We keep hearing the same thing from people with balconies and small gardens. They want a low side table for drinks or a big plant pot, and they want it out of the way in winter. Please design us a folding wooden table for that. It has to fit a 45 cm square of floor, give at least 35 by 35 cm of top, and stand between 36 and 45 cm high to suit lounge chairs. It should stand level on a flat floor and carry a 35 kg pot with its weight spread over the top, with half as much again in hand. One person carries it, so 3.5 kg at most. Folded, I want it inside 60 cm long and 13 cm thick, so that it goes behind a cupboard.

It lives outside from spring to autumn, rain included, and should last at least five summers. Water mustn't stand on the top. Opening and folding must need no tools and leave no loose parts to lose, and nobody should be able to collapse it by picking it up by the top.

We expect 20,000 a year. Aim for 14 euros ex works, packed, because the shops want it on the shelf at about 45. We're a joinery works: we don't work metal, so anything metal comes in finished, and there's no money for moulds. Assembly is done at benches with hand-held drivers.

# The design

**What the pot does to the legs**

A 35 kg pot is 343 N. I round up to 400 N spread over the top, and check at 600 N for the margin. Folding decides most of the layout, because every leg joint that moves must also carry this load.

I consider three ways to fold. Four separately hinged legs would tuck under a 400 mm top, but each needs its own stay and lock: four things to set and four to work loose. A loose tray on an X-shaped stand is simple, but it leaves two things to store. I choose two leg frames crossed in an X, one hinged to the top and the other dropping into slots in it. Both stay attached, and only two places need locking.

The top is 400 mm square. Hinge and seated pin are 290 mm apart along it, and the arms from the X's pivot are 218 mm to the hinge and 227 mm to the pin. That triangle fixes the legs at 50.0 and 48.7 degrees to the floor. The height is 10 mm of slat, 33 mm down to the hinge, 167 mm to the pivot and 193 mm to the floor: 403 mm. The feet are cut to those angles and stay within 200 mm of the middle, so they don't stick out past the top.

Each side of the table takes 200 N. The pin carries about 101 N of it downwards. Moments about the pivot add a sideways force of (93.5 × 170 + 101 × 150) / 170.5 = 182 N, because the X wants to flatten. Together that is 208 N on each pin, and the hinge sees nearly the same.

**A top that can swell**

A single board 400 mm wide, gaining six points of moisture at 0.25 % each, would grow 6 mm and fight its fixings. Seven slats 53.5 mm wide grow 0.8 mm each into gaps of 4.25 mm, which also drain the rain. If the whole 400 N stood on the middle of one slat, between rails 338 mm apart, its bending stress would be 400 × 338 / 4 / 775 = 44 MPa across the screw holes. That is about half of what sound acacia breaks at, so 10 mm is thick enough. Slats of 20 mm would add about 1 kg and, in dense wood, break the mass limit.

Three battens hold the slats. The middle one shares load between them. The side ones are 40 mm wide, so that each backs a rail and the hinge spacer beside it.

For the wood I take acacia. Teak would outlast it but doesn't fit 14 euros, and pine is softer round the pins and rots sooner. The cost aim also keeps every wooden piece a straight length of moulded strip, with one 35 × 15 mm section serving rails and legs.

**Getting the outer legs past the hinge**

The outer legs must swing up between the rails while the inner legs hang from those same rails. A 19 mm spacer sets each inner leg inboard. That leaves room for a 15 mm outer leg, a bolt head 2 mm thick and 2 mm of air.

The axles are stainless sleeve nuts, 8 mm in diameter, closed by M6 bolts. They sit in 8.2 mm bores in the spacers and outer legs, and the inner legs turn on them in 8.5 mm bores. Nylon washers 1.6 mm thick keep the wooden faces apart. At the pivot the sleeve reaches 11.4 mm into the outer leg, so the peak pressure is about 4 × 182 / (8 × 11.4) = 8 MPa, or 9 with the lever to the washer's middle. I allow 15 MPa there, because the force runs 49 degrees off the grain.

Folded, washer friction alone would hold the frames, and dry wood loosens it until someone tightens the bolts with a 4 mm key. So a nylon hook-and-loop strap, held by two screws near the end of the middle batten, goes round the stretcher between the inner legs and closes on itself. Of its 250 mm, about 60 reach the stretcher, 90 go round it and 80 are left to stick. With the inner legs tied to the top, the outer ones can open only about 4 degrees before they meet the side battens. The model shows the strap undone, flat along the batten.

**Slots that hold under load**

The slot leans 25 degrees, with its closed end further from the hinge than its mouth. The load then pushes the pin into the slot with 168 N and against the far wall with 122 N. An upright slot would give 101 and 182 N, and the wood beyond that wall is short-grained. The last rail screw passes through it and ties it to the batten.

The pin is 7 mm thick in a 7.5 mm slot. Its load acts 11.5 mm out from the leg, so its shank bends at 208 × 11.5 / 33.7 = 71 MPa, which is easy for stainless steel. But the M6 thread, 1 mm inside the leg, has a 4.77 mm core: 208 × 12.5 / 10.7 = 243 MPa, or 365 at 600 N, less what the tightened shoulder takes and plus the pull of tightening. That balance must be worked out, also for the heavier loads named at the end, and the pin's strength class set by it, before release. The wood is strained too. The pin screws into a threaded insert 10 mm across, whose 10.5 mm of outer thread starts 1.5 mm under the leg's face. The load is then 18.25 mm from the thread's middle, and the peak pressure on the wood is 208 / (10 × 10.5) × (1 + 6 × 18.25 / 10.5) = 23 MPa, against some 34 MPa that I allow near the grain's direction.

Nothing yet stops the top from lifting off. A spring catch would be another bought mechanism to rust. A wooden turn button on one screw, cut from offcuts, closes each slot after half a turn, and a wave washer under it keeps the friction.

**Making and buying**

A moulder brings the strip to section. Slats, battens and stretchers are then only cross-cut, eased and bored. Rails and legs are also routed, so slots and mortises end in cutter radii. Each stretcher's whole end is glued 5 mm into the legs, which covers the end grain, and one screw holds it.

Bolts, sleeve nuts, inserts, washers and most screws are catalogue items. The strap comes cut and punched. The locking pin comes finished from a cold-heading firm. The stretcher screw is ordered by description: its 4 mm hexagon is 4.6 mm across the corners and would leave a 0.2 mm wall in the 5 mm shank, so it needs an 8 mm cone under the head.

**Putting it together**

The slats lie face down while the battens are screwed on, then the strap, rails, spacers and buttons. The leg set is built separately: inner legs on the short stretcher, then pivot sleeves, washers and outer legs with the long stretcher, then inserts and pins. Last, the set is bolted to the top at the hinges. Hand-held drivers and 4 mm keys should do it all; a trial build has to show that they reach the spacer screws between the rails.

**Check against the brief**

- Top and floor space: met, 400 × 400 mm, between the 350 asked of the top and the 450 of floor.
- Height: met, 403 mm, within 360 to 450.
- Level, with the feet flat: true by geometry; to be tested with real tolerances.
- 35 kg with half as much again: not shown until the pin's thread is worked out and both wood limits are confirmed for wet acacia under a pot that stands all summer. At the 515 N this asks for, the insert's wood sees about 29 of 34 MPa and the pivot's about 11 of 15; at 600 N the insert's has nothing left. A loaded trial is still to be done.
- Mass: met. I rate it at 2.5 kg, and dense acacia brings it to 2.8 kg, of 3.5 allowed.
- Folded size: met as drawn, about 536 × 400 × 117 mm against 600 long and 130 thick, and the X can close about 3 degrees further. The outer legs' 4 degrees of play would make it 132 mm thick, so the strap must draw the inner legs in until the outer ones touch the battens; a trial fold has to confirm that.
- No tools or loose parts: met; buttons, pins and strap work by hand and stay attached.
- Lifting by the top: not met, as it holds only with both buttons turned shut, which is left to the user. The top then rises about 15 mm before they catch the pins. Wooden catches that drop shut behind the pins by themselves must replace the buttons; that they still drop when swollen, and stay shut when the top is lifted by one edge and tilts, has to be tested.
- Drainage: met by the gaps, still 3.4 mm wide when the slats swell. Five summers outdoors: to be tested.
- 14 euros: not costed; parts, labour and packing must be priced at 20,000 a year before release. Acacia, shared strip, catalogue hardware and wooden catches serve it; the strap adds to the cost, and so will the thicker legs and floor bars asked for below.

Some weak spots have to go. This is no seat: at 750 N the wood round the inserts and pivots is past what I allow, and 400 N directly over one pin would crush the wood at its insert. That load also puts 366 N sideways and 386 N downwards on the pivot, together 532 N, and presses its sleeve into the inner leg at 532 / (8 × 15) × (1 + 6 × 8.3 / 15) = 19 MPa, almost across the grain. People will sit on it all the same, so thicker legs, inner and outer, must take longer inserts and sleeves, worked out for both loads; that costs mass and a second strip section. None of the changes asked for here and above is in the model below yet, and all must be before release. Pressing on a bare corner tips the empty table at about 24.5 × 154 / 55 = 69 N. A floor bar across each pair of feet must carry the stance out to the top's edges; the mass and the folded thickness then have to be worked out again. So has the swing past the hinge, because the outer legs go between the rails there, and a bar as wide as the top has to go round the rails' ends and clear the slats.

design.py (build123d, millimetres) builds the pieces and their assembly, and ends with product, the parts list, where each made piece names the folder of its shop programs. Its other words: bodies: what moves as one, the first standing still; joins: how the copies of a body hold; joints: a tree, each at 0 in the pose drawn; after: joints that move first; holds_by: the pair that keeps a setting, or hand, or load; lifted: off the floor for this move; flexible: thin and springy; stops: copies that meet at the end of a range; order: each copy with the way it comes from, and how far; show: about six seconds of the product at work; stands: false if it is held, hung or bolted down; carries: the load of its use; yearly: how many are made in a year; spec: the ratings, loads, sizes and flows of such a product.

FILE: design.py
"""Folding slatted side table in oiled acacia, folded and on end: the top upright at +x, the legs at -x."""
from math import acos, atan2, cos, degrees, hypot, radians, sin, tan

from build123d import *


# Top. Depths count from the slats' underside; places along the rails from the top's middle, toward the hinge.
TOP = 400
SLATS, SLAT_W, SLAT_T, SLAT_EASE = 7, 53.5, 10, 1.5
SLAT_PITCH = (TOP - SLAT_W) / (SLATS - 1)
EASE = 2  # radius on the edges of battens, rails, spacers and legs
BATTEN_L, BATTEN_T, CENTRE_BATTEN_W, SIDE_BATTEN_W = 390, 12, 22, 40
SIDE_BATTEN_Y = 170  # its middle
SCREW_PITCH = SLAT_PITCH / 2  # two screws to a slat in each batten
RAIL_L, RAIL_W, RAIL_T, RAIL_Y = 380, 35, 15, 169  # RAIL_Y: its inside face
RAIL_END, RAIL_CURVE = 15, 30  # flat left at each end, and the length of the curve that leads to it
RAIL_SCREWS = (-166, 0, 166)
HINGE_AT, HINGE_DEPTH = 147, 33
SEAT_AT, SEAT_DEPTH = -143, 29.5  # the pin's place when the table is open
SLOT_W, SLOT_SLANT = 7.5, 25
SPACER_L, SPACER_T = 40, 19  # as wide as the rail, so that it passes the hinge's load straight to the batten
SPACER_SCREWS = (-12, 12)  # from the hinge
BUTTON_AT, BUTTON_REACH, BUTTON_T, BUTTON_EASE = -114, 31, 14, 1.5
STRAP_AT, STRAP_L, STRAP_W, STRAP_T = -65, 250, 20, 2.5  # drawn undone; it closes round the short stretcher of the folded table
STRAP_SCREWS = (-179, -167)  # between two slat screws

# Leg frames. Places along a leg count from its pivot, toward the foot.
OPEN_HEIGHT = 403
LEG_W, LEG_T = 35, 15
INNER_ARM, OUTER_ARM = 218, 227  # pivot to hinge, pivot to pin
INNER_HEAD = (13, 24)  # wood beyond the hinge, and the radius of its crown
OUTER_HEAD = (15, 20)  # beyond the pin: 2 mm longer, so that driving the insert doesn't split it
TIP_CUT = 1.5
STRETCHER_AT, STRETCHER_W, STRETCHER_T, STRETCHER_EASE = 145, 30, 16, 3
MORTISE_DEPTH, MORTISE_PLAY = 5, 0.2  # the stretcher's whole end is glued in, which seals it against rain
INNER_FOLD, OUTER_FOLD = 6, 8

# Hardware and its holes: ISO M6 x 1 connector bolts, sleeve nuts and pins, and connector screws, all for a 4 mm hexagon key
M6, BOLT_HEAD, BOLT_HEAD_T, HEAD_EASE, KEY, KEY_DEPTH = 6, 14.5, 2, 1.2, 4, 2.6
BOLT_L, BOLT_THREAD, BOLT_SHANK, BOLT_POINT = 20, 18, 5.35, 0.6
PIN_D = 7
PIN_THREAD, PIN_NECK = 11, 1  # tightened to 2.5 N m
PIN_PLAY = 1.5  # between a pin's head and the rail
SLEEVE_D, SLEEVE_FLOOR, SLEEVE_HOLE, SLEEVE_SEAT = 8, 3, 8.5, 8.2  # the inner legs turn on the sleeves
HINGE_SLEEVE_L, PIVOT_SLEEVE_L = 40, 28  # through the spacer into the rail, and most of the way through the outer leg
WASHER_D, WASHER_BORE, WASHER_T = 16, 8.4, 1.6
WAVE_D, WAVE_BORE, WAVE_T, WAVE_GAP = 9, 4.3, 0.5, 1.25  # DIN 137 B M4, 2 high when free: keeps a button's friction
INSERT_D, INSERT_CORE, INSERT_L, INSERT_LEAD, INSERT_SLOT = 10, 8, 12, 2.5, (1.5, 1.5)  # cuts its own thread
INSERT_PILOT, INSERT_DEPTH = 8.5, 12.5  # for hardwood
STRETCHER_SCREW, STRETCHER_THREAD, STRETCHER_LEAD = (5, 50), 40, 2.2
STRETCHER_PILOT, STRETCHER_CLEAR = 3.5, 5.5
STRETCHER_CONE, STRETCHER_SEAT = 8, 8.5  # 90 degree cone under the screw's head, and the countersink that clears it
SLAT_SCREW, RAIL_SCREW = (3.5, 16), (4, 45)  # diameter and length
BUTTON_SCREW = SPACER_SCREW = (3.5, 30)
STRAP_SCREW, STRAP_SINK = (3.5, 12), 0.5
SMALL_PILOT, SMALL_CLEAR, RAIL_PILOT, RAIL_CLEAR = 2.5, 4, 2.8, 4.5
SLAT_BITE = 3  # a slat screw's point goes this far past its pilot hole, so that it holds too
RECESS_D, SLAT_SINK, RAIL_SINK, BUTTON_SINK, SPACER_SINK = 8, 3, 1.5, 0.5, 0.5  # screw heads lie this far under the wood

# Across the table
OUTER_Y = RAIL_Y - SPACER_T  # inside faces of the legs
INNER_Y = OUTER_Y - WASHER_T - LEG_T
RAIL_MID = RAIL_Y + RAIL_T / 2
RAIL_EDGE = BATTEN_T + RAIL_W
SPACER_HOLE_Y = HINGE_DEPTH - BATTEN_T - RAIL_W / 2
SHORT_L, LONG_L = 2 * (INNER_Y + MORTISE_DEPTH), 2 * (OUTER_Y + MORTISE_DEPTH)
PIN_SHANK = SPACER_T - LEG_T + RAIL_T + PIN_PLAY
STRETCHER_PILOT_DEPTH = STRETCHER_SCREW[1] - LEG_T + MORTISE_DEPTH + 2
SLAT_PILOT_DEPTH = SLAT_SINK + SLAT_SCREW[1] - BATTEN_T - SLAT_BITE
SPACER_PILOT_DEPTH = SPACER_SINK + SPACER_SCREW[1] - SPACER_T + 0.5
STRAP_PILOT_DEPTH = STRAP_SINK + STRAP_SCREW[1] - STRAP_T + 0.5
BUTTON_PILOT_DEPTH = BUTTON_SINK + BUTTON_SCREW[1] - BUTTON_T - WAVE_GAP + 1
SLAT_PLACES = [(k - (SLATS - 1) / 2) * SLAT_PITCH for k in range(SLATS)]
BATTEN_SCREWS = [at + way * SCREW_PITCH / 2 for at in SLAT_PLACES for way in (-1, 1)]
SCREW_ROWS = (-SIDE_BATTEN_Y, 0, SIDE_BATTEN_Y)


def in_slot(back):
    """Place and depth of the pin, so far back from its seat along the slot."""
    return SEAT_AT + back * sin(radians(SLOT_SLANT)), SEAT_DEPTH + back * cos(radians(SLOT_SLANT))


def leg_angles(back):
    """Angles of the inner and the outer legs to the top: the triangle of hinge, pivot and pin."""
    at, depth = in_slot(back)
    span, dip = hypot(HINGE_AT - at, depth - HINGE_DEPTH), degrees(atan2(depth - HINGE_DEPTH, HINGE_AT - at))
    corner = lambda near, far: degrees(acos((near**2 + span**2 - far**2) / (2 * near * span)))
    return corner(INNER_ARM, OUTER_ARM) + dip, corner(OUTER_ARM, INNER_ARM) - dip


INNER_OPEN, OUTER_OPEN = leg_angles(0)
PIVOT_HEIGHT = OPEN_HEIGHT - SLAT_T - HINGE_DEPTH - INNER_ARM * sin(radians(INNER_OPEN))


def foot(angle):
    """Pivot to the heel and to the tip of a leg that stands at this angle."""
    middle, half = PIVOT_HEIGHT / sin(radians(angle)), LEG_W / 2 / tan(radians(angle))
    return middle - half, middle + half


UP, DOWN = (Align.CENTER, Align.CENTER, Align.MIN), (Align.CENTER, Align.CENTER, Align.MAX)


def strip(length, width, thickness, ease):
    """Moulded stock along x, lying on z = 0."""
    with BuildPart() as stock:
        Box(length, width, thickness, align=UP)
        fillet(stock.edges().filter_by(Axis.X), ease)
    return stock.part


def screw_hole(screw, clear, sink):
    """Recess, 90 degree seat and clearance hole for a countersunk screw, from z = 0 down."""
    head_r, length = screw  # a head is twice the screw's diameter
    apex = -sink - head_r
    with BuildPart() as hole:
        with BuildSketch(Plane.XZ):
            Polygon((0, 0), (0, -length), (clear / 2, -length), (clear / 2, apex + clear / 2),
                    (RECESS_D / 2, apex + RECESS_D / 2), (RECESS_D / 2, 0), align=None)
        revolve()
    return hole.part


def make_slat():
    with BuildPart() as slat:
        Box(TOP, SLAT_W, SLAT_T, align=UP)
        fillet(slat.edges().filter_by(Plane.XY), SLAT_EASE)
        with Locations(*[(row, way * SCREW_PITCH / 2, SLAT_T) for row in SCREW_ROWS for way in (-1, 1)]):
            Hole(SMALL_PILOT / 2, SLAT_PILOT_DEPTH)
    return slat.part


def batten(width):
    hole = screw_hole(SLAT_SCREW, SMALL_CLEAR, SLAT_SINK)
    with BuildPart() as part:
        add(strip(BATTEN_L, width, BATTEN_T, EASE))
        with Locations(*[(at, 0, BATTEN_T) for at in BATTEN_SCREWS]):
            add(hole, mode=Mode.SUBTRACT)
    return part.part


def make_centre_batten():
    blank = batten(CENTRE_BATTEN_W)
    with BuildPart() as part:
        add(blank)
        with Locations(*[(at, 0, BATTEN_T) for at in STRAP_SCREWS]):
            Hole(SMALL_PILOT / 2, STRAP_PILOT_DEPTH)
    return part.part


def make_side_batten():
    blank = batten(SIDE_BATTEN_W)
    with BuildPart() as part:
        add(blank)
        with Locations(*[(at, RAIL_MID - SIDE_BATTEN_Y, BATTEN_T) for at in RAIL_SCREWS]):
            Hole(RAIL_PILOT / 2)
    return part.part


def rail(hand):
    """x toward the hinge, y the depth under the slats, the inside face toward hand * z."""
    end, hole = RAIL_L / 2, screw_hole(RAIL_SCREW, RAIL_CLEAR, RAIL_SINK)
    with BuildPart() as part:
        with BuildSketch():
            with BuildLine():
                Polyline((0, BATTEN_T), (end, BATTEN_T), (end, BATTEN_T + RAIL_END))
                edge = Line((0, RAIL_EDGE), (end - RAIL_CURVE, RAIL_EDGE))
                TangentArc(edge @ 1, (end, BATTEN_T + RAIL_END), tangent=edge % 1)
                mirror(about=Plane.YZ)
            make_face()
        extrude(amount=RAIL_T / 2, both=True)
        fillet(part.edges().filter_by(Plane.XY), EASE)
        with BuildSketch():
            with Locations(in_slot(RAIL_W / 2)):
                SlotCenterToCenter(RAIL_W, SLOT_W, rotation=90 - SLOT_SLANT)
            with Locations((HINGE_AT, HINGE_DEPTH)):
                Circle(SLEEVE_SEAT / 2)
        extrude(amount=RAIL_T, both=True, mode=Mode.SUBTRACT)
        with Locations(*[Location((at, RAIL_EDGE, 0), (-90, 0, 0)) for at in RAIL_SCREWS]):
            add(hole, mode=Mode.SUBTRACT)
        with Locations(Location((BUTTON_AT, RAIL_EDGE, 0), (-90, 0, 0))):
            Hole(SMALL_PILOT / 2, BUTTON_PILOT_DEPTH)
        with Locations(*[Location((HINGE_AT + at, HINGE_DEPTH, hand * RAIL_T / 2), (90 - 90 * hand, 0, 0)) for at in SPACER_SCREWS]):
            Hole(SMALL_PILOT / 2, SPACER_PILOT_DEPTH)
    return part.part


def make_rail_left():
    return rail(1)


def make_rail_right():
    return rail(-1)


def make_spacer():
    hole = screw_hole(SPACER_SCREW, SMALL_CLEAR, SPACER_SINK)
    with BuildPart() as spacer:
        add(strip(SPACER_L, RAIL_W, SPACER_T, EASE))
        with Locations((0, SPACER_HOLE_Y, SPACER_T)):
            Hole(SLEEVE_SEAT / 2)
        with Locations(*[(at, SPACER_HOLE_Y, SPACER_T) for at in SPACER_SCREWS]):
            add(hole, mode=Mode.SUBTRACT)
    return spacer.part


def make_turn_button():
    hole = screw_hole(BUTTON_SCREW, SMALL_CLEAR, BUTTON_SINK)
    with BuildPart() as button:
        with BuildSketch():
            Circle(RAIL_T / 2)
            Rectangle(BUTTON_REACH, RAIL_T, align=(Align.MIN, Align.CENTER))
        extrude(amount=BUTTON_T)
        fillet(button.edges().group_by(Axis.Z)[-1], BUTTON_EASE)
        with Locations((0, 0, BUTTON_T)):
            add(hole, mode=Mode.SUBTRACT)
    return button.part


def make_strap():
    hole = screw_hole(STRAP_SCREW, SMALL_CLEAR, STRAP_SINK)
    with BuildPart() as strap:
        Box(STRAP_L, STRAP_W, STRAP_T, align=UP)
        with Locations(*[(at - STRAP_AT, 0, STRAP_T) for at in STRAP_SCREWS]):
            add(hole, mode=Mode.SUBTRACT)
    return strap.part


def leg(arm, head, angle, hand):
    """Pivot at the origin, foot toward +x with its tip at hand * y, inside face on z = 0."""
    (heel, tip), (beyond, crown_r), side = foot(angle), head, LEG_W / 2
    shoulder = -arm - beyond + crown_r - (crown_r**2 - side**2) ** 0.5
    with BuildPart() as part:
        with BuildSketch():
            with BuildLine():
                Polyline((shoulder, -hand * side), (heel, -hand * side), (tip, hand * side), (shoulder, hand * side))
                ThreePointArc((shoulder, side), (-arm - beyond, 0), (shoulder, -side))
            make_face()
        extrude(amount=LEG_T, dir=(0, 0, 1))
        fillet(part.edges().filter_by(Plane.XY), EASE)
        split(bisect_by=Plane.YZ.offset(tip - TIP_CUT), keep=Keep.BOTTOM)
        with BuildSketch():
            with Locations((STRETCHER_AT, 0)):
                RectangleRounded(STRETCHER_W + MORTISE_PLAY, STRETCHER_T + MORTISE_PLAY, STRETCHER_EASE + MORTISE_PLAY / 2)
        extrude(amount=MORTISE_DEPTH, mode=Mode.SUBTRACT)
        with Locations((STRETCHER_AT, 0, LEG_T)):
            CounterSinkHole(STRETCHER_CLEAR / 2, STRETCHER_SEAT / 2, counter_sink_angle=90)
    return part.part


def inner_leg(hand):
    blank = leg(INNER_ARM, INNER_HEAD, INNER_OPEN, hand)
    with BuildPart() as part:
        add(blank)
        with Locations((0, 0, LEG_T), (-INNER_ARM, 0, LEG_T)):
            Hole(SLEEVE_HOLE / 2)
    return part.part


def outer_leg(hand):
    blank = leg(OUTER_ARM, OUTER_HEAD, OUTER_OPEN, hand)
    with BuildPart() as part:
        add(blank)
        with Locations((0, 0, LEG_T)):
            Hole(SLEEVE_SEAT / 2)
        with Locations((-OUTER_ARM, 0, LEG_T)):
            Hole(INSERT_PILOT / 2, INSERT_DEPTH)
    return part.part


def make_inner_leg_left():
    return inner_leg(-1)


def make_inner_leg_right():
    return inner_leg(1)


def make_outer_leg_left():
    return outer_leg(1)


def make_outer_leg_right():
    return outer_leg(-1)


def stretcher(length):
    with BuildPart() as part:
        add(strip(length, STRETCHER_W, STRETCHER_T, STRETCHER_EASE))
        with Locations(*[Location((way * length / 2, 0, STRETCHER_T / 2), (0, way * 90, 0)) for way in (-1, 1)]):
            Hole(STRETCHER_PILOT / 2, STRETCHER_PILOT_DEPTH)
    return part.part


def make_short_stretcher():
    return stretcher(SHORT_L)


def make_long_stretcher():
    return stretcher(LONG_L)


def wood_screw(d, length):
    """Countersunk, with a cross recess."""
    with BuildPart() as screw:
        with BuildSketch(Plane.XZ):
            Polygon((0, 0), (0, -length), (0.15, -length), (d / 2, 1.2 * d - length), (d / 2, -d / 2), (d, 0), align=None)
        revolve()
        with PolarLocations(0, 2, angular_range=180):
            Box(d, d / 4, d / 3, align=DOWN, mode=Mode.SUBTRACT)
    return screw.part


def socket_head(shank_d, length):
    """Flat head with a 4 mm hexagon socket on a plain shank."""
    with BuildPart() as part:
        Cylinder(BOLT_HEAD / 2, BOLT_HEAD_T, align=UP)
        fillet(part.edges().sort_by(Axis.Z)[-1], HEAD_EASE)
        Cylinder(shank_d / 2, length, align=DOWN)
        with BuildSketch(Plane.XY.offset(BOLT_HEAD_T)):
            RegularPolygon(KEY / 2, 6, major_radius=False)
        extrude(amount=-KEY_DEPTH, mode=Mode.SUBTRACT)
    return part.part


def connector(d, length, thread):
    """Connector bolt or screw, threaded so far from its tip."""
    blank = socket_head(min(d, BOLT_SHANK), length)
    with BuildPart() as part:
        add(blank)
        with Locations((0, 0, -length)):
            Cylinder(d / 2, thread, align=UP)
        chamfer(part.edges().sort_by(Axis.Z)[0], BOLT_POINT)
    return part.part


def make_stretcher_screw():
    """The socket is deeper than the flat head, and ends inside the cone under it."""
    blank, shank_r, cone_r = connector(*STRETCHER_SCREW, STRETCHER_THREAD), STRETCHER_SCREW[0] / 2, STRETCHER_CONE / 2
    with BuildPart() as screw:
        add(blank)
        with BuildSketch(Plane.XZ):
            Polygon((shank_r, 0), (shank_r, shank_r - cone_r), (cone_r, 0), align=None)
        revolve()
    return screw.part


def make_locking_pin():
    blank = socket_head(PIN_D, PIN_SHANK)
    with BuildPart() as pin:
        add(blank)
        with Locations((0, 0, -PIN_SHANK - PIN_THREAD)):
            Cylinder(BOLT_SHANK / 2, PIN_THREAD, align=UP)
            Cylinder(M6 / 2, PIN_THREAD - PIN_NECK, align=UP)
        chamfer(pin.edges().sort_by(Axis.Z)[0], BOLT_POINT)
    return pin.part


def sleeve_nut(length):
    blank = socket_head(SLEEVE_D, length)
    with BuildPart() as nut:
        add(blank)
        chamfer(nut.edges().sort_by(Axis.Z)[0], 0.3)
        with Locations((0, 0, -length)):
            Cylinder(M6 / 2, length - SLEEVE_FLOOR, align=UP, mode=Mode.SUBTRACT)
    return nut.part


def make_insert():
    """Slotted at z = 0; its wood thread starts under the slot."""
    with BuildPart() as insert:
        Cylinder(INSERT_CORE / 2, INSERT_L, align=DOWN)
        with Locations((0, 0, -INSERT_L)):
            Cylinder(INSERT_D / 2, INSERT_L - INSERT_SLOT[1], align=UP)
        Hole(M6 / 2)
        Box(INSERT_D, *INSERT_SLOT, align=DOWN, mode=Mode.SUBTRACT)
    return insert.part


def make_washer():
    with BuildPart() as washer:
        Cylinder(WASHER_D / 2, WASHER_T, align=UP)
        Hole(WASHER_BORE / 2)
    return washer.part


def make_wave_washer():
    """Three waves, at their working height."""
    wave, turns = (WAVE_GAP - WAVE_T) / 2, [radians(a) for a in range(0, 360, 10)]
    rims = [Edge.make_spline([(d / 2 * cos(a), d / 2 * sin(a), wave + wave * cos(3 * a)) for a in turns], periodic=True)
            for d in (WAVE_BORE, WAVE_D)]
    with BuildPart() as washer:
        extrude(Face.make_surface_from_curves(*rims), amount=WAVE_T, dir=(0, 0, 1))
    return washer.part


# Places. The tips of the inner legs touch the floor. Side 1 is the left (+y), side -1 the right.
SIDES = (1, -1)
PIVOT_X = -HINGE_DEPTH - INNER_ARM * sin(radians(INNER_FOLD))
PIVOT_Z = (foot(INNER_OPEN)[1] - TIP_CUT) * cos(radians(INNER_FOLD)) + LEG_W / 2 * sin(radians(INNER_FOLD))
HINGE_Z = PIVOT_Z + INNER_ARM * cos(radians(INNER_FOLD))
MIDDLE_Z = HINGE_Z - HINGE_AT
UNDER = Plane((0, 0, MIDDLE_Z), x_dir=(0, 0, 1), z_dir=(-1, 0, 0)).location  # x toward the hinge, z the depth
HINGE = UNDER * Pos(HINGE_AT, 0, HINGE_DEPTH)
INNER = Location((PIVOT_X, 0, PIVOT_Z), (0, 90 + INNER_FOLD, 0))  # x toward the feet
OUTER = Location((PIVOT_X, 0, PIVOT_Z), (0, -90 - OUTER_FOLD, 0))


def outward(side, y, along=0):
    """A place on one side of the table, with z pointing out."""
    return Location((along, side * y, 0), (-90 * side, 0, 0))


def opened(back):
    """Both leg joints with the pins so far from their seats."""
    inner, outer = leg_angles(back)
    return {"swing": inner - INNER_FOLD, "cross": inner + outer - INNER_FOLD - OUTER_FOLD}


def copies(name, first, last):
    return [f"{name}-{k}" for k in range(first, last + 1)]


def put(names, way, travel=60):
    return {"put": names, "from": list(way), "travel": travel}


def acacia(name):
    return {"folder": name.lower().replace(" ", "_"), "material": "acacia", "finish": "acacia"}


def thread(male, start, end, d=M6, pitch=1):
    return {"male": male, "d": d, "pitch": pitch, "from": [0, 0, start], "to": [0, 0, end]}


def steel(name, grams, *threads):
    return {"bought": f"{name}, stainless A2", "material": "stainless steel 304", "finish": "stainless steel", "grams": grams,
            "threads": list(threads)}


def sleeve(length, grams):
    return steel(f"sleeve nut M6 x {length}, flat head 14.5, hexagon socket 4", grams, thread(False, -length, -SLEEVE_FLOOR))


def screw(size):
    return {"bought": "WOOD {}x{}".format(*size), "material": "stainless steel 304", "finish": "stainless steel"}


LEFT, RIGHT, BELOW = (0, 1, 0), (0, -1, 0), (-1, 0, 0)
AXLE_BOLT = steel(f"furniture connector bolt M6 x {BOLT_L}, 4 mm hex socket, class 70, pre-applied thread lock", 5.5,
                  thread(True, -BOLT_L, BOLT_THREAD - BOLT_L))
MOUTH = RAIL_EDGE - SEAT_DEPTH + PIN_D / 2  # the pin is this far from its seat as it enters the slot
PIN_LOAD = 210  # newtons on each pin with the rated load on the open table, taken along its leg
DOWN_LEG = (-sin(radians(OUTER_FOLD)), 0, cos(radians(OUTER_FOLD)))
SWING, CROSS, LATCH = (-1.4, 73.8), (-2.9, 87.6), (-7.4, 187.4)  # each joint from stop to stop

product = {
    "name": "Folding garden side table",
    "yearly": 20000,

    "pieces": {
        **{name: acacia(name) for name in (
            "Slat", "Centre batten", "Side batten", "Rail left", "Rail right", "Spacer", "Turn button", "Inner leg left",
            "Inner leg right", "Outer leg left", "Outer leg right", "Short stretcher", "Long stretcher")},
        "Locking pin": {"folder": "locking_pin", "material": "stainless steel 304", "finish": "stainless steel",
                        "threads": [thread(True, -PIN_SHANK - PIN_THREAD, -PIN_SHANK - PIN_NECK)]},
        "Slat screw": screw(SLAT_SCREW), "Rail screw": screw(RAIL_SCREW),
        "Button screw": screw(BUTTON_SCREW), "Spacer screw": screw(SPACER_SCREW),
        "Strap screw": screw(STRAP_SCREW),
        "Hinge bolt": AXLE_BOLT, "Pivot bolt": AXLE_BOLT,
        "Hinge sleeve nut": sleeve(HINGE_SLEEVE_L, 11.5), "Pivot sleeve nut": sleeve(PIVOT_SLEEVE_L, 8.8),
        "Stretcher screw": steel("furniture connector screw {} x {}, wood thread, flat head on a 90 degree cone {} across, 4 mm hex socket"
                                 .format(*STRETCHER_SCREW, STRETCHER_CONE), 8,
                                 thread(True, -STRETCHER_SCREW[1], STRETCHER_THREAD - STRETCHER_SCREW[1], STRETCHER_SCREW[0], -STRETCHER_LEAD)),
        "Insert": steel(f"slotted threaded insert for wood M6 x {INSERT_L}, {INSERT_D} across", 3,
                        thread(False, -INSERT_L, -INSERT_SLOT[1]), thread(True, -INSERT_L, -INSERT_SLOT[1], INSERT_D, -INSERT_LEAD)),
        "Washer": {"bought": "plastic washer M8, 8.4 x 16 x 1.6, nylon", "material": "pa66", "finish": "black nylon", "grams": 0.3},
        "Wave washer": {"bought": "wave spring washer DIN137 B 4.3 x 9 x 0.5, for M4", "material": "stainless spring steel 301",
                        "finish": "stainless steel", "grams": 0.2, "flexible": True},
        "Strap": {"bought": f"nylon hook-and-loop strap {STRAP_W} x {STRAP_L}, two punched holes", "material": "pa66",
                  "finish": "black nylon", "grams": 9, "flexible": True},
    },
    "bodies": {
        "top": copies("Slat", 1, SLATS),
        "inner frame": ["Inner leg left-1", "Inner leg right-1", "Short stretcher-1", *copies("Stretcher screw", 1, 2)],
        "outer frame": ["Outer leg left-1", "Outer leg right-1", "Long stretcher-1", *copies("Stretcher screw", 3, 4),
                        *copies("Insert", 1, 2), *copies("Locking pin", 1, 2),
                        *copies("Pivot bolt", 1, 2), *copies("Pivot sleeve nut", 1, 2), *copies("Washer", 3, 4)],
        "left button": ["Turn button-1"],
        "right button": ["Turn button-2"],
    },
    "joins": [
        # Waterproof wood glue; an 8 mm setting pin lines up each spacer's bore with the rail's.
        ["Spacer-1", "Rail left-1", "glue"], ["Spacer-2", "Rail right-1", "glue"],
        *[[f"{length} stretcher-1", f"{frame} leg {side}-1", "glue"]
          for length, frame in (("Short", "Inner"), ("Long", "Outer")) for side in ("left", "right")],
        # Thread lock of the kind that stays adjustable: a key takes up the friction again when the wood has shrunk.
        *[[f"{axle} bolt-{k}", f"{axle} sleeve nut-{k}", "glue"] for axle in ("Hinge", "Pivot") for k in (1, 2)],
    ],
    "joints": [
        {"name": "swing", "type": "hinge", "on": "top", "moves": "inner frame", "at": [-HINGE_DEPTH, 0, HINGE_Z], "axis": LEFT,
         "range": SWING, "holds_by": ["Washer-1", "Inner leg left-1"], "lifted": True},
        {"name": "cross", "type": "hinge", "on": "inner frame", "moves": "outer frame", "at": [PIVOT_X, 0, PIVOT_Z], "axis": RIGHT,
         "range": CROSS, "after": {"swing": opened(MOUTH)["swing"]},
         "holds_by": ["Washer-3", "Inner leg left-1"], "lifted": True},
        *[{"name": f"{name} latch", "type": "hinge", "on": "top", "moves": f"{name} button",
           "at": [-RAIL_EDGE, side * RAIL_MID, MIDDLE_Z + BUTTON_AT], "axis": [-side, 0, 0], "range": LATCH,
           "holds_by": [f"Wave washer-{k}", f"Turn button-{k}"]} for k, side, name in ((1, 1, "left"), (2, -1, "right"))],
    ],

    "stops": [
        *[{"joint": "swing", "at": at, "between": ["Outer leg left-1", "Side batten-1"]} for at in SWING],
        {"joint": "cross", "at": CROSS[0], "between": ["Long stretcher-1", "Inner leg left-1"]},
        {"joint": "cross", "at": CROSS[1], "between": ["Locking pin-1", "Rail left-1"]},
        *[{"joint": f"{name} latch", "at": at, "between": [f"Turn button-{k}", f"Outer leg {name}-1"]}
          for k, name in ((1, "left"), (2, "right")) for at in LATCH],
    ],
    "order": [
        put(copies("Slat", 1, SLATS), BELOW),
        put(["Centre batten-1", "Side batten-1", "Side batten-2"], BELOW),
        put(copies("Slat screw", 1, len(SCREW_ROWS) * len(BATTEN_SCREWS)), BELOW),
        put(["Strap-1"], BELOW), put(copies("Strap screw", 1, 2), BELOW),
        put(["Rail left-1", "Rail right-1"], BELOW), put(copies("Rail screw", 1, 6), BELOW), put(copies("Spacer", 1, 2), BELOW),
        put(copies("Spacer screw", 1, 2), RIGHT), put(copies("Spacer screw", 3, 4), LEFT),
        put(copies("Wave washer", 1, 2), BELOW), put(copies("Turn button", 1, 2), BELOW), put(copies("Button screw", 1, 2), BELOW),
        {"group": "legs", "steps": [
            put(["Short stretcher-1"], BELOW), put(["Inner leg left-1"], LEFT), put(["Stretcher screw-1"], LEFT),
            put(["Inner leg right-1"], RIGHT), put(["Stretcher screw-2"], RIGHT),
            put(["Pivot sleeve nut-1"], RIGHT), put(["Pivot sleeve nut-2"], LEFT), put(["Washer-3"], LEFT), put(["Washer-4"], RIGHT),
            put(["Outer leg left-1"], LEFT), put(["Pivot bolt-1"], LEFT),
            put(["Long stretcher-1"], RIGHT), put(["Outer leg right-1"], RIGHT), put(["Pivot bolt-2"], RIGHT),
            put(["Stretcher screw-3"], LEFT), put(["Stretcher screw-4"], RIGHT),
            put(["Insert-1"], LEFT), put(["Locking pin-1"], LEFT), put(["Insert-2"], RIGHT), put(["Locking pin-2"], RIGHT)]},
        put(["@legs"], BELOW, 120), put(copies("Washer", 1, 2), (0, 0, 1)),
        put(["Hinge sleeve nut-1"], RIGHT), put(["Hinge bolt-1"], LEFT), put(["Hinge sleeve nut-2"], LEFT), put(["Hinge bolt-2"], RIGHT),
    ],
    "show": [
        {"move": {"swing": opened(MOUTH)["swing"]}, "seconds": 1.4},
        {"move": opened(MOUTH), "seconds": 2},
        {"move": opened(MOUTH / 2), "seconds": 0.5},
        {"move": opened(0), "seconds": 0.5},
        {"move": {"left latch": 180, "right latch": 180}, "seconds": 1.6},
    ],
    "carries": [{"on": copies("Slat", 1, SLATS), "newtons": 400, "way": BELOW}],
    "stands": False,
    "spec": {"size": [None, TOP, None], "grams": 2500, "use": "outdoor",  # the mass as rated; in dense acacia it is 2.8 kg
             "loads": [{"on": f"Locking pin-{k}", "newtons": PIN_LOAD, "way": DOWN_LEG,
                        "at": list((OUTER * outward(side, RAIL_MID, -OUTER_ARM)).position)} for k, side in enumerate(SIDES, 1)]},
}

if __name__ == "__main__":
    slat, side_batten, spacer, button = make_slat(), make_side_batten(), make_spacer(), make_turn_button()
    slat_screw, rail_screw = wood_screw(*SLAT_SCREW), wood_screw(*RAIL_SCREW)
    button_screw, spacer_screw = wood_screw(*BUTTON_SCREW), wood_screw(*SPACER_SCREW)
    strap_screw = wood_screw(*STRAP_SCREW)
    bolt, stretcher_screw = connector(M6, BOLT_L, BOLT_THREAD), make_stretcher_screw()
    hinge_nut, pivot_nut = sleeve_nut(HINGE_SLEEVE_L), sleeve_nut(PIVOT_SLEEVE_L)
    washer, wave_washer, insert, pin = make_washer(), make_wave_washer(), make_insert(), make_locking_pin()
    across = Location((STRETCHER_AT, 0, -STRETCHER_T / 2), (0, 0, 90))
    assembly = Compound(children=[
        *[UNDER * Location((at, 0, -SLAT_T), (0, 0, 90)) * slat for at in SLAT_PLACES],  # Slat
        UNDER * make_centre_batten(),  # Centre batten-1
        *[UNDER * Location((0, s * SIDE_BATTEN_Y, 0), (0, 0, 90 - 90 * s)) * side_batten for s in SIDES],  # Side batten
        *[UNDER * Pos(at, row, BATTEN_T - SLAT_SINK) * slat_screw for row in SCREW_ROWS for at in BATTEN_SCREWS],  # Slat screw
        UNDER * Pos(STRAP_AT, 0, BATTEN_T) * make_strap(),  # Strap-1
        *[UNDER * Pos(at, 0, BATTEN_T + STRAP_T - STRAP_SINK) * strap_screw for at in STRAP_SCREWS],  # Strap screw
        UNDER * Location((0, RAIL_MID, 0), (90, 0, 0)) * make_rail_left(),  # Rail left-1
        UNDER * Location((0, -RAIL_MID, 0), (90, 0, 0)) * make_rail_right(),  # Rail right-1
        *[UNDER * Pos(at, s * RAIL_MID, RAIL_EDGE - RAIL_SINK) * rail_screw for s in SIDES for at in RAIL_SCREWS],  # Rail screw
        *[HINGE * Location((0, s * RAIL_Y, -SPACER_HOLE_Y), (90, 90 - 90 * s, 0)) * spacer for s in SIDES],  # Spacer
        *[HINGE * outward(-s, -OUTER_Y - SPACER_SINK, at) * spacer_screw for s in SIDES for at in SPACER_SCREWS],  # Spacer screw
        *[UNDER * Pos(BUTTON_AT, s * RAIL_MID, RAIL_EDGE) * wave_washer for s in SIDES],  # Wave washer
        *[UNDER * Pos(BUTTON_AT, s * RAIL_MID, RAIL_EDGE + WAVE_GAP) * button for s in SIDES],  # Turn button
        *[UNDER * Pos(BUTTON_AT, s * RAIL_MID, RAIL_EDGE + WAVE_GAP + BUTTON_T - BUTTON_SINK) * button_screw for s in SIDES],  # Button screw
        INNER * outward(1, INNER_Y) * make_inner_leg_left(),  # Inner leg left-1
        INNER * outward(-1, INNER_Y) * make_inner_leg_right(),  # Inner leg right-1
        OUTER * outward(1, OUTER_Y) * make_outer_leg_left(),  # Outer leg left-1
        OUTER * outward(-1, OUTER_Y) * make_outer_leg_right(),  # Outer leg right-1
        INNER * across * make_short_stretcher(),  # Short stretcher-1
        OUTER * across * make_long_stretcher(),  # Long stretcher-1
        *[INNER * outward(s, INNER_Y + LEG_T, STRETCHER_AT) * stretcher_screw for s in SIDES],  # Stretcher screw
        *[OUTER * outward(s, OUTER_Y + LEG_T, STRETCHER_AT) * stretcher_screw for s in SIDES],  # Stretcher screw
        *[HINGE * outward(s, RAIL_Y + RAIL_T) * bolt for s in SIDES],  # Hinge bolt
        *[OUTER * outward(s, OUTER_Y + LEG_T) * bolt for s in SIDES],  # Pivot bolt
        *[axle * outward(s, INNER_Y + LEG_T) * washer for axle in (HINGE, OUTER) for s in SIDES],  # Washer
        *[HINGE * outward(-s, -INNER_Y) * hinge_nut for s in SIDES],  # Hinge sleeve nut
        *[OUTER * outward(-s, -INNER_Y) * pivot_nut for s in SIDES],  # Pivot sleeve nut
        *[OUTER * outward(s, OUTER_Y + LEG_T, -OUTER_ARM) * insert for s in SIDES],  # Insert
        *[OUTER * outward(s, OUTER_Y + LEG_T + PIN_SHANK, -OUTER_ARM) * pin for s in SIDES],  # Locking pin
    ])
